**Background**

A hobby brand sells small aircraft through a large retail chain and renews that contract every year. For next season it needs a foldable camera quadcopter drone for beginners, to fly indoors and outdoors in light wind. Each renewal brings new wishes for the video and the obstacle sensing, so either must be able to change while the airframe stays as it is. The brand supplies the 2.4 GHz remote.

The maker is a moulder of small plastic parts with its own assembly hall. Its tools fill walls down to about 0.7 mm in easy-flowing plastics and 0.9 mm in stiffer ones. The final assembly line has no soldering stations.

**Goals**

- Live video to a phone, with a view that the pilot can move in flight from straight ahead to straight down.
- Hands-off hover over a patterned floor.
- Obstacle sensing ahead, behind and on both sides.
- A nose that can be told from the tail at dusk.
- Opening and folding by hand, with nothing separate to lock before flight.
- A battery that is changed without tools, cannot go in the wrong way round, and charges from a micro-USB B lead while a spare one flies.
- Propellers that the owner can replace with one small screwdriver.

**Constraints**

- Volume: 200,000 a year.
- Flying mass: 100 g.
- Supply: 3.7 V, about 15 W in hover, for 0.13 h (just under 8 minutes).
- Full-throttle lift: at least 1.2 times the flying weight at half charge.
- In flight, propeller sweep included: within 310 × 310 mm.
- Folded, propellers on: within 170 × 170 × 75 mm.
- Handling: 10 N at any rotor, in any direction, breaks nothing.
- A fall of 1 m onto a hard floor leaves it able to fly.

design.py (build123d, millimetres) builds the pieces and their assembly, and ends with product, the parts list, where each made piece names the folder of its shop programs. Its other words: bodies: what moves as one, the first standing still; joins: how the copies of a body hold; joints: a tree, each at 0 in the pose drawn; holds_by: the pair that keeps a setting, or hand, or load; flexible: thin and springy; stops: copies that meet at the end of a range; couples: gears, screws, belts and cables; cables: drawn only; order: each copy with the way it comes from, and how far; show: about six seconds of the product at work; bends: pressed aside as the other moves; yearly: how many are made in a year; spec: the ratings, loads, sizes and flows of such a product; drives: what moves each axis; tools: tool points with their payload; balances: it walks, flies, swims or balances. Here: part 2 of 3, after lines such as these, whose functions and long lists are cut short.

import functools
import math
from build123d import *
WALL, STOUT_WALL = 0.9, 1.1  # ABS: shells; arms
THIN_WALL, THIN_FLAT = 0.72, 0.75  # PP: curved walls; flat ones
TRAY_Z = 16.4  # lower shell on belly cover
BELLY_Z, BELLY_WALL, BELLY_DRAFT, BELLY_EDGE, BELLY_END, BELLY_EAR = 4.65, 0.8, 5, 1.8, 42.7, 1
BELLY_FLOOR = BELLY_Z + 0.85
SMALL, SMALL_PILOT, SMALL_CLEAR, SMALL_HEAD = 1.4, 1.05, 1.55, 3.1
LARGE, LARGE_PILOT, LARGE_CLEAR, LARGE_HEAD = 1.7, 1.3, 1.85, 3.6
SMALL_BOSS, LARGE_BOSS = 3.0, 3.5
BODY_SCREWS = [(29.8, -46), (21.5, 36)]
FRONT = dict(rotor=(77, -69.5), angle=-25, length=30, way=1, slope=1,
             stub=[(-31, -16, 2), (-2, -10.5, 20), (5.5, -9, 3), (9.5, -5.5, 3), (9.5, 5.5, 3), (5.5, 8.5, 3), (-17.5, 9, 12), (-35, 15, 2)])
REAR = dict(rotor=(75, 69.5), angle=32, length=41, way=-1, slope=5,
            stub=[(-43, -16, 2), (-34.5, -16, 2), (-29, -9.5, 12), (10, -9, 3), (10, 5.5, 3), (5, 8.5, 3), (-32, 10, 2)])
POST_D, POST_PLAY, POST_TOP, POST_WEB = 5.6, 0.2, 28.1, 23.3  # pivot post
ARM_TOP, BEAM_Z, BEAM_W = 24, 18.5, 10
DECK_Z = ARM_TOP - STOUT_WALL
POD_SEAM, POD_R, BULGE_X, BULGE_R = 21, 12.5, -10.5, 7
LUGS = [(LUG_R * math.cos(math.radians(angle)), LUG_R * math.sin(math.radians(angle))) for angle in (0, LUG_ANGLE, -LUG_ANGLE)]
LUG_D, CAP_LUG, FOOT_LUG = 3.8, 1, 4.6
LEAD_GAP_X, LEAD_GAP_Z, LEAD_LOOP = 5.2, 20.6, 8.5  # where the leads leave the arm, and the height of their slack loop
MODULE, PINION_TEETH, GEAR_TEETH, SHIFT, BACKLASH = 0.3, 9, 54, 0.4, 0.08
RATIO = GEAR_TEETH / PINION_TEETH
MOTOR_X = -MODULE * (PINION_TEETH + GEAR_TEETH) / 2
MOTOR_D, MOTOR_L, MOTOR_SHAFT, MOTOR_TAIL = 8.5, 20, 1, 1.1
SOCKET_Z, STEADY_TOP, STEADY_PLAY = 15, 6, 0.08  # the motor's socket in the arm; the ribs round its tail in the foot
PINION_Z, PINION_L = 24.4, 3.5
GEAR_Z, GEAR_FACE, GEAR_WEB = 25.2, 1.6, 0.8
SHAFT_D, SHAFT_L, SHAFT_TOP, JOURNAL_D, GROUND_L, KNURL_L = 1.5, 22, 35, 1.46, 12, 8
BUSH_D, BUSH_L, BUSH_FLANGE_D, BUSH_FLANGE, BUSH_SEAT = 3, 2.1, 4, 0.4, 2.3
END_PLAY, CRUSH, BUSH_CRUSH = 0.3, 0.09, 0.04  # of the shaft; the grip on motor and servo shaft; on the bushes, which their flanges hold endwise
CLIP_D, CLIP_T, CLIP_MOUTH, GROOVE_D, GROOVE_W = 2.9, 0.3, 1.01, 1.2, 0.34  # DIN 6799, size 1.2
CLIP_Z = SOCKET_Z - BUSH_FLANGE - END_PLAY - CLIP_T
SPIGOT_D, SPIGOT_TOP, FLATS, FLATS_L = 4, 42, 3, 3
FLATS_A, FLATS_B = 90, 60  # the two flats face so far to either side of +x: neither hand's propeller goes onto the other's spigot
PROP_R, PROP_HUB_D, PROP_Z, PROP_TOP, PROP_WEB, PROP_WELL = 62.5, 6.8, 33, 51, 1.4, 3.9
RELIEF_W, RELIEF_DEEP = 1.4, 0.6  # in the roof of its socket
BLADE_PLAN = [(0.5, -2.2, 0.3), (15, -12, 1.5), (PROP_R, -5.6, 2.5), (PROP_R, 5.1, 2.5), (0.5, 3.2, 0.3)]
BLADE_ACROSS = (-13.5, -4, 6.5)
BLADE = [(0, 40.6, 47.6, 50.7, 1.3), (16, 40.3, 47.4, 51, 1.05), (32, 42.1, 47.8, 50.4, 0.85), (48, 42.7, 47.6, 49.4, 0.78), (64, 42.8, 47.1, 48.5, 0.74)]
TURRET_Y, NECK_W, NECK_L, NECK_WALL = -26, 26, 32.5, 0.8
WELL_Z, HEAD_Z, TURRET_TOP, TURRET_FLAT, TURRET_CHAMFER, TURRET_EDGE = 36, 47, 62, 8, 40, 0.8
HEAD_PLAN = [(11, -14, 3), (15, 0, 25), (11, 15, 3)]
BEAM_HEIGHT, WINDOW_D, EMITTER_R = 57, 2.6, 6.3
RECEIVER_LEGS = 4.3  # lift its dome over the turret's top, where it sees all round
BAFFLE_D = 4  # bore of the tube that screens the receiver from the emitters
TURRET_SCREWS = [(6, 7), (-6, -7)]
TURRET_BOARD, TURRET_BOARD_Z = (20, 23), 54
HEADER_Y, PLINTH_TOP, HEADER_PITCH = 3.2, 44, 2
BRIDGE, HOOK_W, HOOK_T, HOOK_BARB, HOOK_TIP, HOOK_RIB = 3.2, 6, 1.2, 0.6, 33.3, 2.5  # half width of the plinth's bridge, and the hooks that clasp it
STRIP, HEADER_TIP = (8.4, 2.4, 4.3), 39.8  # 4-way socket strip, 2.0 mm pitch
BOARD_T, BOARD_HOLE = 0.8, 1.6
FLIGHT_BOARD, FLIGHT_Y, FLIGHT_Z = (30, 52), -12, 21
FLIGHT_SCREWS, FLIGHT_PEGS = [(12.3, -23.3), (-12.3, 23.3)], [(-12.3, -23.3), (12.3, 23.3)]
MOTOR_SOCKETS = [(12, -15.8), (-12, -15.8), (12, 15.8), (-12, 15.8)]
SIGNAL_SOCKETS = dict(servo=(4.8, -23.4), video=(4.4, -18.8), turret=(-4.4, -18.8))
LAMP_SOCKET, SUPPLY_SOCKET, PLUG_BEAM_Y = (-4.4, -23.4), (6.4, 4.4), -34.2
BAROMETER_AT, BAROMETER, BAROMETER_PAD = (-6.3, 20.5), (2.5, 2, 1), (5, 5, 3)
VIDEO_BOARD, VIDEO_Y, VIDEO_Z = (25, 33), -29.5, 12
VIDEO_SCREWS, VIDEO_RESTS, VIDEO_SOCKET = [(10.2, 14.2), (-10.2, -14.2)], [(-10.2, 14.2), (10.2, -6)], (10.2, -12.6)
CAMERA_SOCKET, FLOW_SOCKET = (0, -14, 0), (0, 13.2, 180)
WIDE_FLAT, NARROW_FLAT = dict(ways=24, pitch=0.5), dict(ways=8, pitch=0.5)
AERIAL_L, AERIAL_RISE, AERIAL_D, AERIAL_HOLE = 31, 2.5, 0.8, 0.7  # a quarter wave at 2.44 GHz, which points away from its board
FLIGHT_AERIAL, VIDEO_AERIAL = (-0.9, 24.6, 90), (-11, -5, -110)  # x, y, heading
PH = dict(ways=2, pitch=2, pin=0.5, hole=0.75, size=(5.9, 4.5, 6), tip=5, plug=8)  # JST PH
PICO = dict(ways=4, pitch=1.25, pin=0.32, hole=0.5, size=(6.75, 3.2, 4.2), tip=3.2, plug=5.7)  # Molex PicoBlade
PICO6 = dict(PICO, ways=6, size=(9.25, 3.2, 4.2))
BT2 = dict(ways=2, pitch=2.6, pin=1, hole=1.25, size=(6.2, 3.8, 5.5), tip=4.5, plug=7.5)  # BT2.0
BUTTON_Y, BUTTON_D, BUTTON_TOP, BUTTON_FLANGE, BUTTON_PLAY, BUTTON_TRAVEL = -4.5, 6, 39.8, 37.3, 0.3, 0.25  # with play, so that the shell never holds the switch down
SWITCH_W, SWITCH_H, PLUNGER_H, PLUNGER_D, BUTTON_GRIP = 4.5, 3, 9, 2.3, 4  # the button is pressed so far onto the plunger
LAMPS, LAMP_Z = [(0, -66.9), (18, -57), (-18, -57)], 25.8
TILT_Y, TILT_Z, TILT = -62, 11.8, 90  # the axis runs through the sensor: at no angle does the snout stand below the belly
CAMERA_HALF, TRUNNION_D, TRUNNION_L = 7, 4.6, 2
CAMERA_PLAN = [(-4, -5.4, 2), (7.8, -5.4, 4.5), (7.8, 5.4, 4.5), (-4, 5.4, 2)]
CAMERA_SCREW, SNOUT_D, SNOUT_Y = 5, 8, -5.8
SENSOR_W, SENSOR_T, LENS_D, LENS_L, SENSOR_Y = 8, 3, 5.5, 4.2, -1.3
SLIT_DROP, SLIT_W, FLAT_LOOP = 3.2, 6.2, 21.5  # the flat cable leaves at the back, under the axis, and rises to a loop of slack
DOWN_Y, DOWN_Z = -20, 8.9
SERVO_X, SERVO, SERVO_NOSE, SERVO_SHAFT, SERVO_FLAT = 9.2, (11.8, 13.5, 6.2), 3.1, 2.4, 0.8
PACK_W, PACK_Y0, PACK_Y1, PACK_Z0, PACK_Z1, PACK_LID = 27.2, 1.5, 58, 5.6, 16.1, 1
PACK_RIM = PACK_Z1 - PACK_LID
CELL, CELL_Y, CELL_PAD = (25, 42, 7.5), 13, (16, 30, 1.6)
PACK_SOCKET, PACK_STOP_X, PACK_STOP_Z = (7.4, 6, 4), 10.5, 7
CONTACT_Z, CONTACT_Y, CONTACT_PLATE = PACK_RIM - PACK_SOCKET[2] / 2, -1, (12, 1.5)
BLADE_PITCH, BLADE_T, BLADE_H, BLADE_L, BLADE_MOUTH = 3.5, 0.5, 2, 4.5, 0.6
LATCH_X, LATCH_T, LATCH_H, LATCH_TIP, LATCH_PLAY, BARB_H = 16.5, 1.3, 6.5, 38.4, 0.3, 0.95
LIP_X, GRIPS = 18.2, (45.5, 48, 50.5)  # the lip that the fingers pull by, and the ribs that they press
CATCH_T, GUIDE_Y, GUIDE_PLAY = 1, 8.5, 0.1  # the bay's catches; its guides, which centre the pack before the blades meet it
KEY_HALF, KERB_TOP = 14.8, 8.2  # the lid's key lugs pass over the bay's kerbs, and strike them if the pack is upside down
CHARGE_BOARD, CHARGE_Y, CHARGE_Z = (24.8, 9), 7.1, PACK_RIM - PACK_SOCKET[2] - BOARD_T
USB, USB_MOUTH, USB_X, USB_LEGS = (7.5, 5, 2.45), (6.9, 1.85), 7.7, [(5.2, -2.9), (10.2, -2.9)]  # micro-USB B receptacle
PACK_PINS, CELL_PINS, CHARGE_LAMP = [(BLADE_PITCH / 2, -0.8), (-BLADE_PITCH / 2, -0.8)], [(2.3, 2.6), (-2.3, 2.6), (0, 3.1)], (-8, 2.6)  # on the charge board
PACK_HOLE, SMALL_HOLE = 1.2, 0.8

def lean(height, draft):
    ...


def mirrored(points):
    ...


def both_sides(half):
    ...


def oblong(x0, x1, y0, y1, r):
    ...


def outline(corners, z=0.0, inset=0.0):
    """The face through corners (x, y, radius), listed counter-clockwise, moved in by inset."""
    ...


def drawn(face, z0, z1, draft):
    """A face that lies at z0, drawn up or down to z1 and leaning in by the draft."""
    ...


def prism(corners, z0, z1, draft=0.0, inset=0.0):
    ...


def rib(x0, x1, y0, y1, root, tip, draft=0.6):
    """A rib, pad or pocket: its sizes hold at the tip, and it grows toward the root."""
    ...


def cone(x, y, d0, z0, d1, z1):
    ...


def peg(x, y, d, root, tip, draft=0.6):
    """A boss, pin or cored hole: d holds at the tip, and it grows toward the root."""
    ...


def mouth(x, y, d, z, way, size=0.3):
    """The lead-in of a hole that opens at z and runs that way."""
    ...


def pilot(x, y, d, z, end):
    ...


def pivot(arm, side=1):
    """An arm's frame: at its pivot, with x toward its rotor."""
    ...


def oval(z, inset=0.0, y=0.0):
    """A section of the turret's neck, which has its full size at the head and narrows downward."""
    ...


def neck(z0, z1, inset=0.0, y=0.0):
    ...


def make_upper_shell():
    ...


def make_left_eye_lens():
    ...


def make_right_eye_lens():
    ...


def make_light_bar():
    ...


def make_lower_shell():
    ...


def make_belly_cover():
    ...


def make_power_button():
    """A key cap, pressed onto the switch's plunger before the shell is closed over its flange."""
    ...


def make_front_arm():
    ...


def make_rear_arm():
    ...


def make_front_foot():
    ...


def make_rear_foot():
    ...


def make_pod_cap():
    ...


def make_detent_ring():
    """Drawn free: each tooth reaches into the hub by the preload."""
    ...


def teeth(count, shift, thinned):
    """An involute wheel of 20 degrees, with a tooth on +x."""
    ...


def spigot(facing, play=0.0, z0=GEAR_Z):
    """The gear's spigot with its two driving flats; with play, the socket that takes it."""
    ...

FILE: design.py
def make_rotor_gear(facing):
    hub_z, rim = ARM_TOP + BUSH_FLANGE, MODULE * GEAR_TEETH / 2 - 1.5
    with BuildPart() as gear:
        with BuildSketch(Plane.XY.offset(GEAR_Z)):
            add(teeth(GEAR_TEETH, -SHIFT, 0.6 * BACKLASH))
            Circle(rim, mode=Mode.SUBTRACT)
        extrude(amount=GEAR_FACE)
        with BuildSketch(Plane.XY.offset(GEAR_Z + (GEAR_FACE - GEAR_WEB) / 2)):
            Circle(rim + 0.3)
            with PolarLocations(4.4, 5):
                Circle(1.7, mode=Mode.SUBTRACT)
        extrude(amount=GEAR_WEB)
        add([spigot(facing, z0=GEAR_Z + GEAR_FACE / 2), peg(0, 0, SPIGOT_D - 0.2, GEAR_Z + GEAR_FACE / 2, hub_z)])
        add([peg(0, 0, SHAFT_D - 0.04, hub_z - 1, SHAFT_TOP, 0), mouth(0, 0, SHAFT_D, hub_z, 1), *pilot(0, 0, SMALL_PILOT, SPIGOT_TOP, SHAFT_TOP - 0.1)], mode=Mode.SUBTRACT)
    return gear.part


def make_rotor_gear_a():
    return make_rotor_gear(FLATS_A)


def make_rotor_gear_b():
    return make_rotor_gear(FLATS_B)


def make_rotor_shaft():
    """Hardened, ground where it runs in the bushes, and knurled where it sits in the gear."""
    with BuildPart() as shaft:
        Cylinder(SHAFT_D / 2, SHAFT_L, align=(Align.CENTER, Align.CENTER, Align.MIN))
        chamfer(shaft.edges().filter_by(GeomType.CIRCLE), 0.2)
        for d, z, length in ((JOURNAL_D, 0, GROUND_L), (GROOVE_D, CLIP_Z + SHAFT_L - SHAFT_TOP, GROOVE_W)):
            with BuildSketch(Plane.XY.offset(z)):
                Circle(SHAFT_D)
                Circle(d / 2, mode=Mode.SUBTRACT)
            extrude(amount=length, mode=Mode.SUBTRACT)
    return shaft.part


def blade_line(row, depth):
    """Three points across a blade, that share of its thickness under its back. It is thickest behind the leading edge."""
    r, *heights, thick = row
    return [Vector(r, across, z - depth * t) for across, z, t in zip(BLADE_ACROSS, heights, (0.87, thick + 0.05, 0.72))]


def make_propeller(facing):
    """Turns counter-clockwise, seen from above."""
    sections = []
    for row in BLADE:
        upper, lower = blade_line(row, 0), blade_line(row, 1)
        sections.append(Wire([Edge.make_three_point_arc(*upper), Edge.make_line(upper[2], lower[2]), Edge.make_three_point_arc(*lower[::-1]), Edge.make_line(lower[0], upper[0])]))
    with BuildPart() as blade:
        add(Solid.make_loft(sections))
        add(prism(BLADE_PLAN, PROP_Z, PROP_TOP + 2), mode=Mode.INTERSECT)
    with BuildPart() as propeller:
        add(peg(0, 0, PROP_HUB_D, PROP_TOP - 3, PROP_TOP, 0))
        fillet(propeller.faces().sort_by(Axis.Z)[-1].edges(), 0.3)
        add(cone(0, 0, PROP_HUB_D, PROP_TOP - 3, PROP_HUB_D - 0.8, PROP_Z))
        with PolarLocations(0, 2):
            add(blade.part)
        add([peg(0, 0, PROP_WELL, PROP_TOP + 1, SPIGOT_TOP + PROP_WEB), peg(0, 0, SMALL_CLEAR, SPIGOT_TOP - 1, PROP_TOP, 0)], mode=Mode.SUBTRACT)
        # Socket with two flats
        add([spigot(facing, 0.15, PROP_Z - 1), mouth(0, 0, SPIGOT_D + 0.3, PROP_Z, 1, 0.15)], mode=Mode.SUBTRACT)
        # Relief for the gate's vestige on the spigot's end, either way round, so that the hub seats square
        add(prism(oblong(-SPIGOT_D / 2, SPIGOT_D / 2, -RELIEF_W / 2, RELIEF_W / 2, 0.4), SPIGOT_TOP, SPIGOT_TOP + RELIEF_DEEP, 1), mode=Mode.SUBTRACT)
    return propeller.part


def make_propeller_a():
    return make_propeller(FLATS_A)


def make_propeller_b():
    """Turns clockwise, seen from above."""
    with BuildPart() as propeller:
        add(make_propeller(FLATS_B).mirror(Plane.XZ))
    return propeller.part


# ---- Camera housing: its halves are drawn with the tilt axis along z and the lens toward -x ----

def camera_half(inset=0.0, z0=0.0):
    with BuildPart() as half:
        add(prism(CAMERA_PLAN, z0, CAMERA_HALF - inset, 1, inset - lean(z0, 1)))
        fillet(half.faces().sort_by(Axis.Z)[-1].edges(), 1.5 - inset)
    return half.part


def camera_openings():
    """The lens's bore, and the slit for the flat cable."""
    bore = Solid.make_cylinder(LENS_D / 2 + 0.04, -SNOUT_Y + SENSOR_Y + 1, Plane((SENSOR_Y, 0, 0), z_dir=(-1, 0, 0)))
    return [bore, rib(CAMERA_SCREW - 1, CAMERA_PLAN[1][0] + 1, -SLIT_DROP - 0.5, -SLIT_DROP + 0.5, -1, SLIT_W / 2, 0)]


def camera_shell():
    with BuildPart() as half:
        add(Solid.make_cylinder(SNOUT_D / 2, CAMERA_PLAN[0][0] - SNOUT_Y + 0.5, Plane((SNOUT_Y, 0, 0), x_dir=(0, 0, -1), z_dir=(1, 0, 0))))
        split(bisect_by=Plane.XY, keep=Keep.TOP)
        add([camera_half(), peg(0, 0, TRUNNION_D, CAMERA_HALF - 0.3, CAMERA_HALF + TRUNNION_L, 0)])
        chamfer(half.faces().sort_by(Axis.Z)[-1].edges(), 0.2)
        add([camera_half(THIN_FLAT, -1), *camera_openings()], mode=Mode.SUBTRACT)
        # Ribs round the sensor's edge
        add([rib(SENSOR_Y - 2.2, SENSOR_Y + SENSOR_T + THIN_FLAT + 0.1, side * 1.8, side * (1.8 + THIN_FLAT), CAMERA_HALF - 0.5, SENSOR_W / 2 - 0.8, 0) for side in (1, -1)])
        add(rib(SENSOR_Y - 0.05, SENSOR_Y + SENSOR_T + 0.05, -3, 3, 0, SENSOR_W / 2 + 0.05, 0), mode=Mode.SUBTRACT)
        add([rib(SENSOR_Y, SENSOR_Y + SENSOR_T, side * (SENSOR_W / 2 + 0.08), side * (SENSOR_W / 2 + 0.8), CAMERA_HALF - 0.6, SENSOR_W / 2 - 0.9, 0) for side in (1, -1)])
    return half.part


def servo_shaft(play, z0, z1):
    with BuildPart() as shaft:
        add(peg(0, 0, SERVO_SHAFT + play, z0, z1, 0))
        split(bisect_by=Plane.YZ.offset(-SERVO_FLAT - play / 2), keep=Keep.TOP)
    return shaft.part


def make_left_camera_housing():
    end = CAMERA_HALF + TRUNNION_L
    with BuildPart() as half:
        add(camera_shell())
        add([peg(CAMERA_SCREW, 0, SMALL_BOSS, CAMERA_HALF - 0.5, -0.5), rib(CAMERA_SCREW, CAMERA_PLAN[1][0] - 0.5, -0.8, 0.8, CAMERA_HALF - 0.7, 0.2)])
        add([*pilot(CAMERA_SCREW, 0, SMALL_PILOT, -0.5, CAMERA_HALF - 2), servo_shaft(-CRUSH, CAMERA_HALF - THIN_FLAT - 0.01, end + 1), mouth(0, 0, SERVO_SHAFT, end, -1, 0.2)], mode=Mode.SUBTRACT)
    return half.part


def make_right_camera_housing():
    with BuildPart() as half:
        add(camera_shell())
        add(peg(CAMERA_SCREW, 0, SMALL_HEAD + 2 * THIN_FLAT - 0.1, CAMERA_HALF - 0.6, 0))
        add([peg(CAMERA_SCREW, 0, SMALL_HEAD, CAMERA_HALF + 1, 1.5), peg(CAMERA_SCREW, 0, SMALL_CLEAR, 0, 2, 0), peg(CAMERA_SCREW, 0, SMALL_BOSS + 0.1, -1, 0.5, 0),
             peg(0, 0, TRUNNION_D - 2 * THIN_FLAT - 0.4, CAMERA_HALF + TRUNNION_L + 1, CAMERA_HALF, 0)], mode=Mode.SUBTRACT)
        mirror(about=Plane.XY, mode=Mode.REPLACE)
    return half.part


# ---- Turret, drawn about its own axis ----

def turret_head(inset=0.0, z0=HEAD_Z):
    with BuildPart() as head:
        add(prism(both_sides(HEAD_PLAN), z0, TURRET_TOP - inset, 2, inset - lean(HEAD_Z - z0, 2)))
        for side in (1, -1):
            split(bisect_by=Plane((side * TURRET_FLAT, 0, TURRET_TOP), z_dir=(side * lean(1, TURRET_CHAMFER), 0, 1)).offset(-inset), keep=Keep.BOTTOM)
        if inset < TURRET_EDGE:
            fillet([edge for edge in head.edges() if edge.bounding_box().min.Z > z0 + 1], TURRET_EDGE - inset)
    return head.part


def turret_window(angle, start=9.0, end=18.0):
    way = Vector(1, 0, 0).rotate(Axis.Z, angle)
    return Solid.make_cylinder(WINDOW_D / 2, end - start, Plane(way * start + Vector(0, 0, BEAM_HEIGHT), z_dir=way))


def make_turret_cap():
    root = TURRET_TOP - THIN_FLAT / 2
    with BuildPart() as cap:
        add(turret_head())
        add(turret_head(THIN_FLAT, HEAD_Z - 1), mode=Mode.SUBTRACT)
        add([turret_window(angle) for angle in (0, 90, 180, 270)], mode=Mode.SUBTRACT)
        # Baffle round the receiver, down to the board, and the screws' bosses
        foot = TURRET_BOARD_Z + BOARD_T + 0.3
        add([peg(0, 0, BAFFLE_D + 0.2 + 2 * THIN_WALL, root, foot), *[peg(x, y, SMALL_BOSS, root, TURRET_BOARD_Z + BOARD_T) for x, y in TURRET_SCREWS]])
        add([peg(0, 0, BAFFLE_D, foot - 0.1, TURRET_TOP - 1.5), peg(0, 0, 3.2, foot, TURRET_TOP + 1, 0), mouth(0, 0, 3.2, TURRET_TOP, -1, 0.4)], mode=Mode.SUBTRACT)
        add([hole for x, y in TURRET_SCREWS for hole in pilot(x, y, SMALL_PILOT, TURRET_BOARD_Z + BOARD_T, TURRET_TOP - 1.5)], mode=Mode.SUBTRACT)
    return cap.part


def turret_hook():
    """The hook behind the bridge. Its barb leads in at 30 degrees and lets go at 55; the two hold with about 8 N."""
    face, seat, root = BRIDGE + 0.1, WELL_Z - WALL, HEAD_Z - THIN_FLAT / 2
    crest, grown = seat - lean(HOOK_BARB, 35), lean(root - seat, 0.6)
    with BuildPart() as hook:
        with BuildSketch(Plane.YZ):
            Polygon((face + grown, root), (face, seat), (face - HOOK_BARB, crest), (face - HOOK_BARB, HOOK_TIP + HOOK_BARB / lean(1, 30)), (face, HOOK_TIP),
                    (face + HOOK_T - 0.1, HOOK_TIP), (face + HOOK_T + 3 * grown, root), align=None)
        extrude(amount=HOOK_W, both=True)
        add(rib(-HOOK_W / 2, HOOK_W / 2, 0, 2 * face, root, HOOK_TIP), mode=Mode.INTERSECT)
    return hook.part


def make_turret_base():
    under = HEAD_Z - NECK_WALL
    with BuildPart() as base:
        add([neck(WELL_Z, HEAD_Z), prism(both_sides(HEAD_PLAN), HEAD_Z, under)])
        # Hollow from below, with a lip for the cap and two screw wells that carry the board
        add(drawn(oval(WELL_Z, NECK_WALL), WELL_Z, under, 0.6), mode=Mode.SUBTRACT)
        with BuildSketch(Plane.XY.offset(HEAD_Z)):
            add(outline(both_sides(HEAD_PLAN), inset=THIN_FLAT + 0.12))
            add(outline(both_sides(HEAD_PLAN), inset=THIN_FLAT + NECK_WALL + 0.12), mode=Mode.SUBTRACT)
        extrude(amount=0.8)
        for x, y in TURRET_SCREWS:
            add(peg(x, y, SMALL_HEAD + 2 * THIN_FLAT, HEAD_Z - 0.3, TURRET_BOARD_Z))
            add([peg(x, y, SMALL_HEAD, under - 1, TURRET_BOARD_Z - THIN_FLAT), peg(x, y, SMALL_CLEAR, HEAD_Z, TURRET_BOARD_Z + 1, 0)], mode=Mode.SUBTRACT)
        # Two snap hooks, each with a rib to the neck; a window between them for the header, and three more that save weight
        with Locations((0, HEADER_Y)):
            with PolarLocations(0, 2):
                add(turret_hook())
        for side in (1, -1):
            add(rib(-THIN_FLAT / 2, THIN_FLAT / 2, HEADER_Y + side * (BRIDGE + HOOK_T), side * (NECK_L - THIN_FLAT) / 2, under + 0.3, under - HOOK_RIB))
        gap = BRIDGE + 0.1 + lean(under - WELL_Z + WALL, 0.6)
        for window in ((-HOOK_W / 2 - 0.6, HOOK_W / 2 + 0.3, HEADER_Y - gap, HEADER_Y + gap, 0.2), (-11, 11, 0.6, 4, 1), (1.4, 8.5, -11.5, -2.5, 2), (-8.5, -1.4, 9.6, 12.4, 1.2)):
            add(prism(oblong(*window), under, HEAD_Z + 0.5), mode=Mode.SUBTRACT)
    return base.part


# ---- Battery pack ----

PACK_PLAN = oblong(-PACK_W / 2, PACK_W / 2, PACK_Y0, PACK_Y1, 2)
CHARGE_TOP = CHARGE_Z + BOARD_T


def pack_body(inset=0.0, z1=PACK_RIM):
    with BuildPart() as body:
        add(prism(PACK_PLAN, z1, PACK_Z0 + inset, 0.6, inset - lean(z1 - PACK_RIM, 0.6)))
        fillet(body.faces().sort_by(Axis.Z)[0].edges(), 1.3 - inset)
    return body.part


def pack_notch():
    """In the front wall, for the blade socket and the micro-USB socket: the pack can be charged only out of the craft."""
    return rib(-PACK_SOCKET[0] / 2 - 0.03, USB_X + USB[0] / 2 + 0.05, PACK_Y0 - 1, PACK_Y0 + WALL + 0.5, PACK_RIM + 1, CHARGE_TOP)


def latch_arm():
    """The left one: from its root at the pack's end forward to a square barb with a lead-in of 20 degrees."""
    barb, inner, root, low = BELLY_END - CATCH_T - LATCH_PLAY, LATCH_X - LATCH_T, PACK_Y1 - LATCH_T - 0.1, PACK_RIM - LATCH_H
    plan = [(inner, LATCH_TIP, 0.3), (LATCH_X, LATCH_TIP, 0.5), (LATCH_X + BARB_H, LATCH_TIP + BARB_H / lean(1, 20), 0.3), (LATCH_X + BARB_H, barb, 0.2), (LATCH_X, barb, 0.2),
            (LATCH_X, root, 0.6), (LIP_X, root, 0.4), (LIP_X, PACK_Y1 - 0.1, 0.6), (PACK_W / 2 - 2, PACK_Y1 - 0.1, 0.2), (PACK_W / 2 - 2, root, 0.2), (inner, root, 0.6)]
    return [prism(plan, PACK_RIM, low, 0.5), *[peg(LATCH_X - 0.1, y, 1.1, PACK_RIM, low + 0.5) for y in GRIPS]]


def make_battery_case():
    root, arm, partition = PACK_Z0 + WALL / 2, latch_arm(), CELL_Y - 0.3 - WALL
    with BuildPart() as case:
        add([pack_body(), *arm, *[solid.mirror(Plane.YZ) for solid in arm]])
        add(pack_body(WALL, PACK_RIM + 1), mode=Mode.SUBTRACT)
        # Bed of the charge board, a partition with a gap for the cell's leads, and a stop behind the cell
        for side in (1, -1):
            add([rib(side * 3.6, side * (3.6 + WALL), PACK_Y0 + 0.6, partition + 0.3, root, CHARGE_Z), rib(side * 10.5, side * (PACK_W - WALL) / 2, CHARGE_Y, CHARGE_Y + WALL, root + 0.2, CHARGE_Z),
                 rib(side * 3.4, side * 9, partition, partition + WALL, root, CHARGE_TOP + 1.5)])
        add(rib(-6, 6, CELL_Y + CELL[1] + 0.15, CELL_Y + CELL[1] + 0.15 + WALL, root, PACK_Z0 + WALL + 2.5, 0))
        add(pack_notch(), mode=Mode.SUBTRACT)
    return case.part


def make_battery_lid():
    with BuildPart() as lid:
        add(prism(PACK_PLAN, PACK_RIM, PACK_Z1))
        chamfer(lid.faces().sort_by(Axis.Z)[-1].edges(), 0.3)
        # Key lugs at the front corners
        add([prism(oblong(*sorted((side * (PACK_W / 2 - 3), side * KEY_HALF)), PACK_Y0, PACK_Y0 + 4, 0.3), PACK_RIM, PACK_Z1) for side in (1, -1)])
        # Lip that is solvent-cemented into the case, and a tongue that shuts the notch over the micro-USB socket
        with BuildSketch(Plane.XY.offset(PACK_RIM)):
            add(outline(PACK_PLAN, inset=WALL + 0.04))
            add(outline(PACK_PLAN, inset=2 * WALL + 0.04), mode=Mode.SUBTRACT)
            with Locations((USB_X / 2, PACK_Y0)):
                Rectangle(USB_X + PACK_SOCKET[0] + 1, 6, mode=Mode.SUBTRACT)
        extrude(amount=-0.8)
        add(rib(USB_X - USB[0] / 2 + 0.1, USB_X + USB[0] / 2 - 0.1, PACK_Y0 + 0.1, PACK_Y0 + 1.35, PACK_RIM, CHARGE_TOP + USB[2] + 0.05, 0))
        # Window of the charge lamp
        add(peg(CHARGE_LAMP[0], CHARGE_Y + CHARGE_LAMP[1], 1.5, PACK_RIM - 1, PACK_Z1 + 1, 0), mode=Mode.SUBTRACT)
    return lid.part


# ---- Boards, bare ----

def pins(kind, x, y, turn=0):
    """Where a socket's pins stand."""
    row = [Vector((k - (kind["ways"] - 1) / 2) * kind["pitch"], 0).rotate(Axis.Z, turn) for k in range(kind["ways"])]
    return [(x + p.X, y + p.Y) for p in row]


LED_LEGS = dict(ways=2, pitch=2.54, hole=0.9)
RECEIVER = dict(ways=3, pitch=1.27, hole=0.7)
HEADER = dict(ways=4, pitch=HEADER_PITCH, hole=0.8)
EMITTERS = [(*tuple(Vector(EMITTER_R - 1, 0).rotate(Axis.Z, angle))[:2], angle + 90) for angle in (0, 90, 180, 270)]


def bare_board(size, holes):
    with BuildPart() as board:
        with BuildSketch():
            RectangleRounded(*size, 1.5)
            for d, spots in holes:
                with Locations(*spots):
                    Circle(d / 2, mode=Mode.SUBTRACT)
        extrude(amount=BOARD_T)
    return board.part


def make_flight_board():
    return bare_board(FLIGHT_BOARD, [(BOARD_HOLE, FLIGHT_SCREWS + FLIGHT_PEGS), (BT2["hole"], pins(BT2, *SUPPLY_SOCKET, 90)), (PH["hole"], [p for at in MOTOR_SOCKETS for p in pins(PH, *at, 90)]),
                                     (PICO["hole"], [p for at in SIGNAL_SOCKETS.values() for p in pins(PICO, *at)] + pins(PICO6, *LAMP_SOCKET)), (AERIAL_HOLE, [FLIGHT_AERIAL[:2]])])


def make_video_board():
    return bare_board(VIDEO_BOARD, [(BOARD_HOLE, VIDEO_SCREWS), (PICO["hole"], pins(PICO, *VIDEO_SOCKET, 90)), (AERIAL_HOLE, [VIDEO_AERIAL[:2]])])


def make_turret_board():
    return bare_board(TURRET_BOARD, [(BOARD_HOLE, TURRET_SCREWS), (HEADER["hole"], pins(HEADER, 0, HEADER_Y)), (LED_LEGS["hole"], [p for at in EMITTERS for p in pins(LED_LEGS, *at)]),
                                     (RECEIVER["hole"], pins(RECEIVER, 0, 0))])


def make_charge_board():
    return bare_board(CHARGE_BOARD, [(PACK_HOLE, PACK_PINS + CELL_PINS[:2]), (SMALL_HOLE, USB_LEGS + CELL_PINS[2:])])


def foam_pad(width, length, thickness):
    with BuildPart() as pad:
        with BuildSketch():
            RectangleRounded(width, length, 0.5)
        extrude(amount=thickness)
    return pad.part


def make_barometer_pad():
    """Open-cell foam. Its strip of adhesive lies beside the sensor's vent, which breathes through it."""
    return foam_pad(*BAROMETER_PAD)


def make_cell_pad():
    """Drawn free: the lid squeezes it by 30%, so that it holds the cell and still lets it swell."""
    return foam_pad(*CELL_PAD)


# ---- Bought parts ----

def turned(*profile):
    with BuildPart() as part:
        with BuildSketch(Plane.XZ):
            Polygon(*profile, align=None)
        revolve(axis=Axis.Z)
    return part.part


def make_screw(d, length):
    r, high = round(1.9 * d, 1) / 2, 0.83 * d
    with BuildPart() as screw:
        add(turned((0, -length), (0.15, -length), (d / 2, 0.8 * d - length), (d / 2, 0), (r, 0), (r, 0.55 * high), (0.7 * r, high), (0, high)))
        with BuildSketch(Plane.XY.offset(high)):
            Rectangle(r * 1.1, d / 4)
            Rectangle(d / 4, r * 1.1)
        extrude(amount=-high / 2, mode=Mode.SUBTRACT)
    return screw.part


def make_motor_can():
    r, tail = MOTOR_D / 2, -MOTOR_L - MOTOR_TAIL
    return turned((0, tail), (2, tail), (2, -MOTOR_L), (r - 0.2, -MOTOR_L), (r, 0.2 - MOTOR_L), (r, -0.3), (r - 0.3, 0),
                  (MOTOR_SHAFT / 2 + 0.02, 0), (MOTOR_SHAFT / 2 + 0.02, -3), (3.7, -3), (3.7, -17.5), (0, -17.5))


def make_motor_rotor():
    return turned((0, -17.4), (3.5, -17.4), (3.5, -3.1), (MOTOR_SHAFT / 2, -3.1), (MOTOR_SHAFT / 2, 4.9), (MOTOR_SHAFT / 2 - 0.1, 5), (0, 5))


def make_pinion():
    with BuildPart() as pinion:
        with BuildSketch():
            add(teeth(PINION_TEETH, SHIFT, 0.4 * BACKLASH))
            Circle(MOTOR_SHAFT / 2 - 0.01, mode=Mode.SUBTRACT)
        extrude(amount=PINION_L)
    return pinion.part


def make_bush():
    bore, r = SHAFT_D / 2, BUSH_D / 2
    return turned((bore, -BUSH_L), (r - 0.15, -BUSH_L), (r, 0.15 - BUSH_L), (r, 0), (BUSH_FLANGE_D / 2, 0), (BUSH_FLANGE_D / 2, BUSH_FLANGE), (bore + 0.1, BUSH_FLANGE), (bore, BUSH_FLANGE - 0.1))


def make_circlip():
    """Its mouth opens toward -x."""
    with BuildPart() as clip:
        with BuildSketch():
            Circle(CLIP_D / 2)
            Circle(GROOVE_D / 2, mode=Mode.SUBTRACT)
            Polygon((0, CLIP_MOUTH / 2), (-0.5, CLIP_MOUTH / 2), (-CLIP_D / 2, 0.8), (-CLIP_D / 2, -0.8), (-0.5, -CLIP_MOUTH / 2), (0, -CLIP_MOUTH / 2), align=None, mode=Mode.SUBTRACT)
        extrude(amount=CLIP_T)
    return clip.part


def make_camera_module():
    with BuildPart() as module:
        Box(SENSOR_W, SENSOR_W, SENSOR_T, align=(Align.CENTER, Align.CENTER, Align.MAX))
        add(turned((0, 0), (LENS_D / 2, 0), (LENS_D / 2, LENS_L), (2.1, LENS_L), (1.1, LENS_L - 0.7), (0, LENS_L - 0.4)))
    return module.part


def make_flow_camera():
    return make_camera_module()


def make_servo_case():
    """Its output stands on the z axis."""
    with BuildPart() as case:
        add(prism(oblong(-SERVO_NOSE, SERVO[1] - SERVO_NOSE, -SERVO[2] / 2, SERVO[2] / 2, 0.5), SERVO_X, SERVO_X + SERVO[0]))
        add(peg(0, 0, SERVO_SHAFT + 0.06, SERVO_X, SERVO_X + 3, 0), mode=Mode.SUBTRACT)
    return case.part


def make_servo_output():
    with BuildPart() as output:
        add([peg(0, 0, SERVO_SHAFT, CAMERA_HALF + TRUNNION_L + 0.05, SERVO_X + 2.95, 0), servo_shaft(0, CAMERA_HALF - THIN_FLAT + 0.1, SERVO_X)])
    return output.part


def make_socket(kind):
    length, width, height = kind["size"]
    with BuildPart() as socket:
        Box(length, width, height, align=(Align.CENTER, Align.CENTER, Align.MIN))
        add([rib(0.5 - length / 2, length / 2 - 0.5, 0.5 - width / 2, width / 2 - 0.5, 1, height, 0), rib(-0.6, 0.6, 0, width, 2, height, 0)], mode=Mode.SUBTRACT)
        add([peg(x, y, kind["pin"], kind["tip"], -2.2, 0) for x, y in pins(kind, 0, 0)])
    return socket.part


def make_plug(kind):
    length, width, height = kind["size"]
    with BuildPart() as plug:
        add([rib(0.5 - length / 2, length / 2 - 0.5, 0.48 - width / 2, width / 2 - 0.48, 1, kind["plug"], 0), rib(-0.55, 0.55, 0, width / 2, 2.1, kind["plug"], 0),
             rib(-length / 2, length / 2, -width / 2, width / 2, kind["plug"] - 0.7, kind["plug"], 0)])
        add([peg(x, y, kind["hole"] + 0.2, 0, kind["plug"], 0) for x, y in pins(kind, 0, 0)], mode=Mode.SUBTRACT)
    return plug.part


def make_flat_socket(kind):
    half = (kind["ways"] + 1) * kind["pitch"] / 2 + 0.05
    with BuildPart() as socket:
        Box(2 * half + 3, 4, 1.2, align=(Align.CENTER, Align.CENTER, Align.MIN))
        add(rib(-half, half, -2, -0.5, 0.4, 0.8, 0), mode=Mode.SUBTRACT)
    return socket.part

def make_aerial():
    """Stands in its hole, and is bent over along +x."""
    r, bend = AERIAL_D / 2, 1.5
    with BuildPart() as aerial:
        with BuildLine(Plane.XZ):
            FilletPolyline((0, 0), (0, AERIAL_RISE), (AERIAL_L - AERIAL_RISE + bend * (2 - math.pi / 2), AERIAL_RISE), radius=bend)
        with BuildSketch():
            Circle(r)
        sweep()
        add(peg(0, 0, 0.5, 0, -2 * BOARD_T, 0))
    return aerial.part


def make_switch_case():
    with BuildPart() as case:
        Box(SWITCH_W, SWITCH_W, SWITCH_H, align=(Align.CENTER, Align.CENTER, Align.MIN))
        add([peg(0, 0, 2.4, 2, SWITCH_H, 0), peg(0, 0, 3.3, 1.5 - BUTTON_TRAVEL, 2, 0)], mode=Mode.SUBTRACT)
    return case.part


def make_switch_plunger():
    return turned((0, 1.5), (1.6, 1.5), (1.6, 2), (PLUNGER_D / 2, 2), (PLUNGER_D / 2, PLUNGER_H), (0, PLUNGER_H))


def make_barometer():
    with BuildPart() as sensor:
        Box(*BAROMETER, align=(Align.CENTER, Align.CENTER, Align.MIN))
    return sensor.part


def led_body():
    with BuildPart() as led:
        Cylinder(1.5, 5.2, align=(Align.CENTER, Align.CENTER, Align.MIN))
        fillet(led.faces().sort_by(Axis.Z)[-1].edges(), 1.4)
        Cylinder(1.9, 1, align=(Align.CENTER, Align.CENTER, Align.MIN))
    return led.part


def make_lamp():
    with BuildPart() as lamp:
        add([led_body(), *[peg(x, y, 0.5, 0, -4, 0) for x, y in pins(LED_LEGS, 0, 0)]])
    return lamp.part


def make_receiver():
    with BuildPart() as receiver:
        add([led_body(), *[peg(x, y, 0.45, 0, -RECEIVER_LEGS - BOARD_T - 1, 0) for x, y in pins(RECEIVER, 0, 0)]])
    return receiver.part


def make_emitter():
    """Lies along +x, with its legs bent down into the board."""
    with BuildPart() as emitter:
        add(led_body().moved(Location((EMITTER_R, 0, BEAM_HEIGHT), (0, 90, 0))))
        for x, y in pins(LED_LEGS, *EMITTERS[0]):
            add([rib(x - 0.25, EMITTER_R + 0.1, y - 0.25, y + 0.25, BEAM_HEIGHT - 0.25, BEAM_HEIGHT + 0.25, 0), rib(x - 0.25, x + 0.25, y - 0.25, y + 0.25, TURRET_BOARD_Z - 1, BEAM_HEIGHT, 0)])
    return emitter.part


def make_turret_header():
    with BuildPart() as header:
        add(rib(-2 * HEADER_PITCH, 2 * HEADER_PITCH, -1, 1, TURRET_BOARD_Z - 1.5, TURRET_BOARD_Z, 0))
        add([rib(x - 0.25, x + 0.25, -0.25, 0.25, HEADER_TIP, TURRET_BOARD_Z + BOARD_T + 0.2, 0) for x, _ in pins(HEADER, 0, 0)])
    return header.part


def make_turret_socket():
    with BuildPart() as socket:
        Box(*STRIP, align=(Align.CENTER, Align.CENTER, Align.MAX))
        for x, _ in pins(HEADER, 0, 0):
            add([rib(x - 0.25, x + 0.25, -0.25, 0.25, -STRIP[2], 0, 0), peg(x, 0, 0.9, -STRIP[2], -2.5, 0), mouth(x, 0, 0.6, 0, -1)], mode=Mode.SUBTRACT)
    return socket.part


def make_cell():
    with BuildPart() as cell:
        Box(*CELL, align=(Align.CENTER, Align.MIN, Align.MIN))
        fillet(cell.edges().filter_by(Axis.Y), 1.5)
    return cell.part


def flat_pair(profile, height):
    """One for each pole: half of its outline in plan, from the front on, and its height."""
    with BuildPart() as pair:
        with BuildSketch(Plane.XY.offset(CONTACT_Z)):
            with GridLocations(BLADE_PITCH, 1, 2, 1):
                Polygon(*profile, *[(-x, y) for x, y in profile[::-1]], align=None)
        extrude(amount=height / 2, both=True)
    return pair.solids()


def make_battery_socket():
    """Its slots are flared, and higher than the blades."""
    half = BLADE_T / 2
    with BuildPart() as socket:
        add(rib(-PACK_SOCKET[0] / 2, PACK_SOCKET[0] / 2, PACK_Y0, PACK_Y0 + PACK_SOCKET[1], CHARGE_TOP, PACK_RIM, 0))
        add(flat_pair([(half + BLADE_MOUTH, PACK_Y0), (half, PACK_Y0 + 2 * BLADE_MOUTH), (half, PACK_Y0 + BLADE_L + 0.5)], BLADE_H + 1), mode=Mode.SUBTRACT)
        add([peg(x, y + CHARGE_Y, PACK_HOLE - 0.2, CHARGE_TOP, CHARGE_Z - 1, 0) for x, y in PACK_PINS])
    return socket.part


def make_battery_contact():
    half, tip = BLADE_T / 2, PACK_Y0 + BLADE_L
    with BuildPart() as contact:
        add(rib(-CONTACT_PLATE[0] / 2, CONTACT_PLATE[0] / 2, CONTACT_Y - CONTACT_PLATE[1] / 2, CONTACT_Y + CONTACT_PLATE[1] / 2, BELLY_FLOOR, TRAY_Z, 0))
        add([rib(-3.7, 3.7, CONTACT_Y - 2, PACK_Y0 - 0.1, CONTACT_Z - 2, CONTACT_Z + 2, 0), *flat_pair([(half, CONTACT_Y), (half, tip - 0.6), (half - 0.15, tip)], BLADE_H)])
    return contact.part


def make_charge_socket():
    """Micro-USB B receptacle, with its mouth toward -y."""
    front, middle = PACK_Y0 + 0.1, CHARGE_TOP + USB[2] / 2
    with BuildPart() as socket:
        add(rib(USB_X - USB[0] / 2, USB_X + USB[0] / 2, front, front + USB[1], CHARGE_TOP, CHARGE_TOP + USB[2], 0))
        with BuildSketch(Plane.XZ.offset(-front)) as opening:
            with Locations((USB_X, middle)):
                Rectangle(*USB_MOUTH)
            chamfer(opening.vertices().group_by(Axis.Y)[0], 0.75)
            with Locations((USB_X, middle + 0.35)):
                Rectangle(5, 0.6, mode=Mode.SUBTRACT)
        extrude(amount=-3.5, mode=Mode.SUBTRACT)
        add([peg(x, y + CHARGE_Y, SMALL_HOLE - 0.2, CHARGE_TOP, CHARGE_Z - 0.4, 0) for x, y in USB_LEGS])
    return socket.part


# ---- Where things stand ----

# name, arm, side, the propeller's heading, its way round (1 is counter-clockwise)
CORNERS = [("front left", FRONT, 1, -37.5, -1), ("front right", FRONT, -1, -148, 1), ("rear left", REAR, 1, 30, 1), ("rear right", REAR, -1, 150.5, -1)]
FLIGHT_TOP, VIDEO_TOP, TURRET_BOARD_TOP = FLIGHT_Z + BOARD_T, VIDEO_Z + BOARD_T, TURRET_BOARD_Z + BOARD_T
TILT_AXIS = Plane((0, TILT_Y, TILT_Z), x_dir=(0, 1, 0), z_dir=(1, 0, 0)).location
TURRET = Location((0, TURRET_Y, 0))
UPSIDE_DOWN = Location((0, 0, 0), (180, 0, 0))


def heading(arm, side):
    return 90 - side * (90 - arm["angle"])


def pod(corner, x=0.0, y=0.0, z=0.0, turn=0.0):
    """A place in a pod, measured from its rotor's axis."""
    _, arm, side, *_ = corner
    return pivot(arm, side) * Location((arm["length"] + x, y, z), (0, 0, turn))


def spin(corner):
    """The propeller's angle to its arm."""
    return corner[3] - heading(corner[1], corner[2])


def on_flight_board(x, y, turn=0):
    return Location((x, y + FLIGHT_Y, FLIGHT_TOP), (0, 0, turn))


def on_video_board(x, y, turn=0):
    return Location((x, y + VIDEO_Y, VIDEO_TOP), (0, 0, turn))


PIVOTS = [pivot(arm, side) for _, arm, side, *_ in CORNERS]
MOTOR_PLUGS = [on_flight_board(x, y, math.copysign(90, -y)) for x, y in MOTOR_SOCKETS]
SIGNAL_PLUGS = [on_flight_board(*at, 180) for at in SIGNAL_SOCKETS.values()] + [on_video_board(*VIDEO_SOCKET, 90)]
LAMP_PLUG, SUPPLY_PLUG = on_flight_board(*LAMP_SOCKET, 180), on_flight_board(*SUPPLY_SOCKET, 90)

if __name__ == "__main__":
    front_arm, rear_arm, front_foot, rear_foot = make_front_arm(), make_rear_arm(), make_front_foot(), make_rear_foot()
    pod_cap, detent_ring, bush, circlip, shaft = make_pod_cap(), make_detent_ring(), make_bush(), make_circlip(), make_rotor_shaft()
    gear_a, gear_b = make_rotor_gear_a(), make_rotor_gear_b()
    can, motor_rotor, pinion = make_motor_can(), make_motor_rotor(), make_pinion()
    propeller_a, propeller_b, module, lamp, emitter = make_propeller_a(), make_propeller_b(), make_camera_module(), make_lamp(), make_emitter()
    motor_socket, motor_plug, signal_socket, signal_plug, aerial = make_socket(PH), make_plug(PH), make_socket(PICO), make_plug(PICO), make_aerial()
    short_screw, pod_screw, body_screw = make_screw(SMALL, 5), make_screw(SMALL, 8), make_screw(LARGE, 6)
    assembly = Compound(children=[
        Location((0, 0, 0)) * make_lower_shell(),  # Lower shell-1
        Location((0, 0, 0)) * make_upper_shell(),  # Upper shell-1
        Location((0, 0, 0)) * make_belly_cover(),  # Belly cover-1
        Location((0, 0, 0)) * make_left_eye_lens(),  # Left eye lens-1
        Location((0, 0, 0)) * make_right_eye_lens(),  # Right eye lens-1
        Location((0, 0, 0)) * make_light_bar(),  # Light bar-1
        Location((0, BUTTON_Y, 0)) * make_power_button(),  # Power button-1
        *[Location((x, y, LAMP_Z + 0.05), (90, 0, 0)) * lamp for x, y in LAMPS],  # Lamp
        *[place * Location((0, 0, POST_WEB - 1)) * UPSIDE_DOWN * body_screw for place in PIVOTS],  # Body screw
        *[Location((x, y, TRAY_Z - BELLY_EAR)) * UPSIDE_DOWN * body_screw for x, y in mirrored(BODY_SCREWS)],  # Body screw
        *[place * front_arm for place in PIVOTS[:2]],  # Front arm
        *[place * rear_arm for place in PIVOTS[2:]],  # Rear arm
        *[place * front_foot for place in PIVOTS[:2]],  # Front foot
        *[place * rear_foot for place in PIVOTS[2:]],  # Rear foot
        *[place * Location((0, 0, ARM_TOP + 0.1)) * detent_ring for place in PIVOTS],  # Detent ring
        *[pod(corner) * pod_cap for corner in CORNERS],  # Pod cap
        *[pod(corner, x, y, ARM_TOP + CAP_LUG) * pod_screw for corner in CORNERS for x, y in LUGS],  # Pod screw
        *[pod(corner, z=ARM_TOP) * bush for corner in CORNERS],  # Bush
        *[pod(corner, z=SOCKET_Z) * UPSIDE_DOWN * bush for corner in CORNERS],  # Bush
        *[pod(corner, MOTOR_X, z=DECK_Z) * can for corner in CORNERS],  # Motor can
        *[pod(corner, MOTOR_X, z=DECK_Z) * motor_rotor for corner in CORNERS],  # Motor rotor
        *[pod(corner, MOTOR_X, z=PINION_Z, turn=180 / PINION_TEETH - RATIO * spin(corner)) * pinion for corner in CORNERS],  # Pinion
        *[pod(corner, turn=spin(corner)) * gear_a for corner in CORNERS if corner[4] > 0],  # Rotor gear A
        *[pod(corner, turn=spin(corner)) * gear_b for corner in CORNERS if corner[4] < 0],  # Rotor gear B
        *[pod(corner, z=SHAFT_TOP - SHAFT_L) * shaft for corner in CORNERS],  # Rotor shaft
        *[pod(corner, z=CLIP_Z) * circlip for corner in CORNERS],  # Circlip
        *[pod(corner, turn=spin(corner)) * propeller_a for corner in CORNERS if corner[4] > 0],  # Propeller A
        *[pod(corner, turn=spin(corner)) * propeller_b for corner in CORNERS if corner[4] < 0],  # Propeller B
        *[pod(corner, z=SPIGOT_TOP + PROP_WEB) * short_screw for corner in CORNERS],  # Small screw
        *[on_flight_board(x, y) * short_screw for x, y in FLIGHT_SCREWS],  # Small screw
        *[on_video_board(x, y) * short_screw for x, y in VIDEO_SCREWS],  # Small screw
        *[TURRET * Location((x, y, TURRET_BOARD_Z - THIN_FLAT)) * UPSIDE_DOWN * short_screw for x, y in TURRET_SCREWS],  # Small screw
        TILT_AXIS * Location((CAMERA_SCREW, 0, -1.5)) * UPSIDE_DOWN * short_screw,  # Small screw
        TILT_AXIS * make_left_camera_housing(),  # Left camera housing-1
        TILT_AXIS * make_right_camera_housing(),  # Right camera housing-1
        TILT_AXIS * make_servo_case(),  # Servo case-1
        TILT_AXIS * make_servo_output(),  # Servo output-1
        Location((0, TILT_Y + SENSOR_Y, TILT_Z), (90, 0, 0)) * module,  # Camera module-1
        Location((0, DOWN_Y, DOWN_Z)) * UPSIDE_DOWN * make_flow_camera(),  # Flow camera-1
        Location((0, FLIGHT_Y, FLIGHT_Z)) * make_flight_board(),  # Flight board-1
        Location((0, VIDEO_Y, VIDEO_Z)) * make_video_board(),  # Video board-1
        *[place * motor_socket for place in MOTOR_PLUGS],  # Motor socket
        *[place * motor_plug for place in MOTOR_PLUGS],  # Motor plug
        *[place * signal_socket for place in SIGNAL_PLUGS],  # Signal socket
        *[place * signal_plug for place in SIGNAL_PLUGS],  # Signal plug
        LAMP_PLUG * make_socket(PICO6),  # Lamp socket-1
        LAMP_PLUG * make_plug(PICO6),  # Lamp plug-1
        SUPPLY_PLUG * make_socket(BT2),  # Supply socket-1
        SUPPLY_PLUG * make_plug(BT2),  # Supply plug-1
        on_video_board(*CAMERA_SOCKET) * make_flat_socket(WIDE_FLAT),  # Camera socket-1
        on_video_board(*FLOW_SOCKET) * make_flat_socket(NARROW_FLAT),  # Flat cable socket-1
        on_flight_board(*FLIGHT_AERIAL) * aerial,  # Aerial-1
        on_video_board(*VIDEO_AERIAL) * aerial,  # Aerial-2
        Location((0, BUTTON_Y, FLIGHT_TOP)) * make_switch_case(),  # Switch case-1
        Location((0, BUTTON_Y, FLIGHT_TOP)) * make_switch_plunger(),  # Switch plunger-1
        on_flight_board(*BAROMETER_AT) * make_barometer(),  # Barometer-1
        on_flight_board(*BAROMETER_AT) * Location((0, 0, BAROMETER[2])) * make_barometer_pad(),  # Barometer pad-1
        TURRET * make_turret_base(),  # Turret base-1
        TURRET * make_turret_cap(),  # Turret cap-1
        TURRET * Location((0, 0, TURRET_BOARD_Z)) * make_turret_board(),  # Turret board-1
        *[TURRET * Location((0, 0, 0), (0, 0, angle)) * emitter for angle in (0, 90, 180, 270)],  # Infrared emitter
        TURRET * Location((0, 0, TURRET_BOARD_TOP + RECEIVER_LEGS)) * make_receiver(),  # Infrared receiver-1
        TURRET * Location((0, HEADER_Y, 0)) * make_turret_header(),  # Turret header-1
        TURRET * Location((0, HEADER_Y, PLINTH_TOP - WALL)) * make_turret_socket(),  # Turret socket-1
        Location((0, 0, 0)) * make_battery_case(),  # Battery case-1
        Location((0, 0, 0)) * make_battery_lid(),  # Battery lid-1
        Location((0, CELL_Y, PACK_Z0 + WALL)) * make_cell(),  # Cell-1
        Location((0, CELL_Y + CELL[1] / 2, PACK_RIM - CELL_PAD[2])) * make_cell_pad(),  # Cell pad-1
        Location((0, CHARGE_Y, CHARGE_Z)) * make_charge_board(),  # Charge board-1
        Location((0, 0, 0)) * make_charge_socket(),  # Charge socket-1
        Location((0, 0, 0)) * make_battery_socket(),  # Battery socket-1
        Location((0, 0, 0)) * make_battery_contact(),  # Battery contact-1
    ])


# ---- Cables ----

def cable(d, colour, *stretches):
    """A cable along straight runs with rounded corners. Each stretch is a body and its corner points."""
    corners = [(body, Vector(p)) for body, *points in stretches for p in points]
    ways = [(b - a).normalized() for (_, a), (_, b) in zip(corners, corners[1:])]
    through = [(*corners[0], ways[0])]
    for (body, p), come, go in zip(corners[1:], ways, ways[1:]):
        reach = 3.1 * d * math.tan(math.radians(come.get_angle(go)) / 2)
        through += [(body, p - come * reach, come), (body, p + go * reach, go)]
    through.append((*corners[-1], ways[-1]))
    return {"d": d, "finish": colour + " plastic", "through": [[body, [round(v, 2) for v in p], [round(v, 3) for v in way]] for body, p, way in through]}


def spot(place, x, y, z):
    return (place * Location((x, y, z))).position


def motor_lead(k, pole):
    """From the motor's tail up the bulge, along the arm, round the pivot, and with a loop of slack through the stub to its plug. Plus is in way 1."""
    name, arm, side, _, way = CORNERS[k]
    length, out, step = arm["length"], -arm["way"] * side, -0.4 * pole
    local = lambda x, y, z: spot(PIVOTS[k], x, out * y, z)
    tail, run, riser = DECK_Z - MOTOR_L - MOTOR_TAIL / 2 - 0.05, BEAM_Z + 1.1, length + BULGE_X - 5
    above, pin = over(MOTOR_PLUGS[k], pole < 0, 3, PH)
    slack = [local(x, 5.8 + step, run + z) for x, z in ((-8.5, 0), (-10.5, LEAD_LOOP), (-15, LEAD_LOOP), (-17, 0))]
    inside = [(side * (23 + step), -49, run), (side * (19 + step), -39, above.Z)] if arm is FRONT else [(side * (14 + step), 39, run), (side * (15 + step), 16, above.Z)]
    colour = {1: ("white", "black"), -1: ("red", "blue")}[-way][pole < 0]
    return cable(0.7, colour,
                 (name + " arm", local(length + MOTOR_X - 1.95, step, tail), local(riser, step, tail), local(riser, step, run), local(6.6, 1 + step, run), local(2, 5.8 + step, run)),
                 ("frame", local(-4, 6 + step, run), *slack, *inside, above, pin))


def over(place, k, height, kind=PICO):
    """The last stretch of wire k: from that height above a plug down to its pin."""
    return [spot(place, *pins(kind, 0, 0)[k], z) for z in (kind["plug"] + height, kind["tip"])]


def lamp_lead(n, pole):
    """Each of the six has a way of its own in the plug."""
    x, y = LAMPS[n]
    start, way = Vector(x + pole * LED_LEGS["pitch"] / 2, y + 4, LAMP_Z), (2, 0, 4)[n] + (pole < 0)
    rise = 5 if x > 0 else 2.4
    above, pin = over(LAMP_PLUG, way, rise + 0.7 * (pole < 0), PICO6)
    return cable(0.5, "red" if pole > 0 else "white", ("frame", start, start + Vector(0, 3, 0), (pin.X + 0.3 * x, -44, above.Z), above, pin))


def servo_lead(k):
    start = Vector(SERVO_X + 5.4 + 0.7 * (1 - k), TILT_Y - SERVO_NOSE + SERVO[1], TILT_Z + 2)
    return cable(0.5, ("red", "black", "yellow")[k], ("frame", start, start + Vector(0, 3.6, 0), (start.X, start.Y + 5, FLIGHT_TOP + PICO["plug"] + 2.2), *over(SIGNAL_PLUGS[0], k, 2.2)))


def video_lead(k):
    above, start = over(SIGNAL_PLUGS[3], k, 3)
    rise = (start.X - 6 - 0.8 * k, start.Y, FLIGHT_TOP + 5)
    return cable(0.5, ("red", "black", "yellow", "white")[k], ("frame", start, above, rise, (4.6 - 0.9 * k, -38, FLIGHT_TOP + PICO["plug"] + 3.4), *over(SIGNAL_PLUGS[1], k, 3.4)))


def turret_lead(k):
    """With a long loop over the flight board, so that the upper shell can lie beside the body while it is plugged."""
    start, (above, pin) = spot(TURRET, (1.5 - k) * HEADER_PITCH, HEADER_Y, HEADER_TIP), over(SIGNAL_PLUGS[2], k, 2.6)
    high, low, x = HOOK_TIP - 1.5, FLIGHT_TOP + 5, -4.5 - 0.8 * k
    loop = [(start.X, start.Y, high), (x, BUTTON_Y - 5, high), (x, BUTTON_Y + 8, high), (x, BUTTON_Y + 8, low), (pin.X, pin.Y + 4.5, low), (pin.X, pin.Y + 4.5, above.Z)]
    return cable(0.5, ("red", "black", "yellow", "white")[k], ("frame", start, *loop, above, pin))


def supply_lead(k):
    """From the contact up through the lower shell's window, past the flight board's edge and over to its plug."""
    x, y, edge = (0.5 - k) * BLADE_PITCH, CONTACT_Y - 6.2 - 1.7 * k, FLIGHT_BOARD[0] / 2 + 1.8
    above, pin = over(SUPPLY_PLUG, 1 - k, 4.1, BT2)
    return cable(1.3, ("red", "black")[k], ("frame", (x, CONTACT_Y - 2, CONTACT_Z), (x, y, CONTACT_Z), (edge, y, CONTACT_Z), (edge, pin.Y, above.Z), above, pin))


def cell_lead(k):
    """Plus, minus and thermistor, from below into the charge board."""
    (x, y), low = CELL_PINS[k], PACK_Z0 + WALL + 0.8
    return cable((0.9, 0.9, 0.5)[k], ("red", "black", "yellow")[k], ("frame", (x, CELL_Y, low), (x, y + CHARGE_Y, low), (x, y + CHARGE_Y, CHARGE_Z)))


FLAT_Z, FLAT_MOUTHS = VIDEO_TOP + 0.6, [VIDEO_Y + y + math.copysign(0.5, y) for _, y, _ in (CAMERA_SOCKET, FLOW_SOCKET)]
# Rails: BAT, 3.7 V from the cell through its protection board, the blade contacts and the keyed supply plug, 4 A steady and 8 A peak, on 22 AWG leads.
#   AUX, BAT switched by Q6 when the power button has woken the controller, 0.5 A: tilt servo and video board.
#   3.0 V, 150 mA, from the flight board's regulator: controller, radio, inertial sensor, barometer and turret.
#   3.3 V, 400 mA, from the video board's regulator: Wi-Fi processor and both cameras; from it 2.8 V and 1.2 V, 50 mA each, for the nose camera.
#   5 V, 0.3 A, from a USB lead at the pack's socket: its charger, which reads the cell's thermistor and fills the cell in two hours.
# Motors 1 to 4 (BAT, 1 A in hover, 1.5 A rated, 2 A peak): low-side MOSFETs Q1 to Q4 with flyback diodes and a shunt each, through the 2-way plugs and two leads each.
#   Each turns against its rotor: a clockwise motor (red to BAT, blue) drives a propeller A, a counter-clockwise one (white to BAT, black) a propeller B.
# Tilt servo (AUX and a pulse): three leads. Lamps (BAT, switched by Q5): two leads each, to a 6-way plug. Video board (AUX and a serial pair): four leads.
# Turret (3.0 V, a one-wire link and two returns): four leads to its socket. Cameras: a flat cable each. The power button's switch is on the flight board.
# By their shunts the controller holds each motor under 2 A, and all four under 7 A together. A motor that stays at either limit for 0.2 s has stalled: that, or the remote's stop key, turns Q1 to Q4 off.
# On loss of radio or a low cell the craft sinks at 0.5 m/s by its barometer, and stops its motors on the ground. Pulling the battery breaks the supply.
# The remote is a unit of its own, and is left out.
CABLES = [
    *[motor_lead(k, pole) for k in range(4) for pole in (1, -1)],
    *[lamp_lead(n, pole) for n in range(3) for pole in (1, -1)],
    *[servo_lead(k) for k in range(3)], *[video_lead(k) for k in range(4)], *[turret_lead(k) for k in range(4)],
    *[supply_lead(k) for k in range(2)], *[cell_lead(k) for k in range(3)],
    cable(0.3, "orange", ("camera", (0, TILT_Y + SENSOR_Y + SENSOR_T, TILT_Z - SLIT_DROP), (0, TILT_Y + 9, TILT_Z - SLIT_DROP)),
          ("frame", (0, TILT_Y + 9, FLAT_LOOP), (0, TILT_Y + 14.5, FLAT_LOOP), (0, TILT_Y + 14.5, FLAT_Z), (0, FLAT_MOUTHS[0], FLAT_Z))),
    cable(0.3, "orange", ("frame", (0, DOWN_Y + SENSOR_W / 2, DOWN_Z + 2), (0, DOWN_Y + 9, DOWN_Z + 2), (0, DOWN_Y + 9, FLAT_Z), (0, FLAT_MOUTHS[1], FLAT_Z)))]


# ---- Product ----

def copies(piece, *numbers):
    return [f"{piece}-{n}" for n in numbers]


def own(k):
    """The copies of corner k that have names of their own."""
    name, _, _, _, way = CORNERS[k]
    end, hand = name.split()[0].title(), "A" if way > 0 else "B"
    return f"{end} arm-{k % 2 + 1}", f"{end} foot-{k % 2 + 1}", f"Propeller {hand}-{k // 2 + 1}", f"Rotor gear {hand}-{k // 2 + 1}"


def made(name, material, finish, **more):
    return {name: {"folder": name.lower().replace(" ", "_"), "material": material, "finish": finish, **more}}


def turn_to(k, angle):
    """The shortest turn of rotor k that lays its blades along that heading."""
    _, _, side, now, _ = CORNERS[k]
    return (90 - side * (90 - angle) - now + 90) % 180 - 90


UP, DOWN = [0, 0, 1], [0, 0, -1]
GREY, BLACK = "#3b3e4a plastic", "#17171b plastic"
MOTOR = "coreless motor 8520, 3.7 V 5.5 W, 53000 rpm free, 0.5 ohm, with nylon pinion of 9 teeth, module 0.3"
MOTOR_KT, IDLE_AMPS, RATED_AMPS, PEAK_AMPS = 0.00065, 0.15, 1.5, 2  # N m an ampere, from the free speed at 3.7 V
MOTOR_TORQUE, MOTOR_PEAK = MOTOR_KT * (RATED_AMPS - IDLE_AMPS), MOTOR_KT * (PEAK_AMPS - IDLE_AMPS)
MOTOR_RPM, EFFICIENCY = 41000, 0.9  # under its rated load; of the gears
SERVO_NAME = "micro servo 1.7 g, 3.7 V, 7 mN m, with gears and potentiometer"
SWITCH = "tact switch 4.5 x 4.5 x 9, 1.6 N, 50 mA"
PARKED, ASIDE = 68, 15  # the blades' heading when it is folded, and while the neighbouring arm swings past
bodies, joints, joins, stops, couples, drives, pods, fitted = {"frame": []}, [], [], [], [], [], [], []
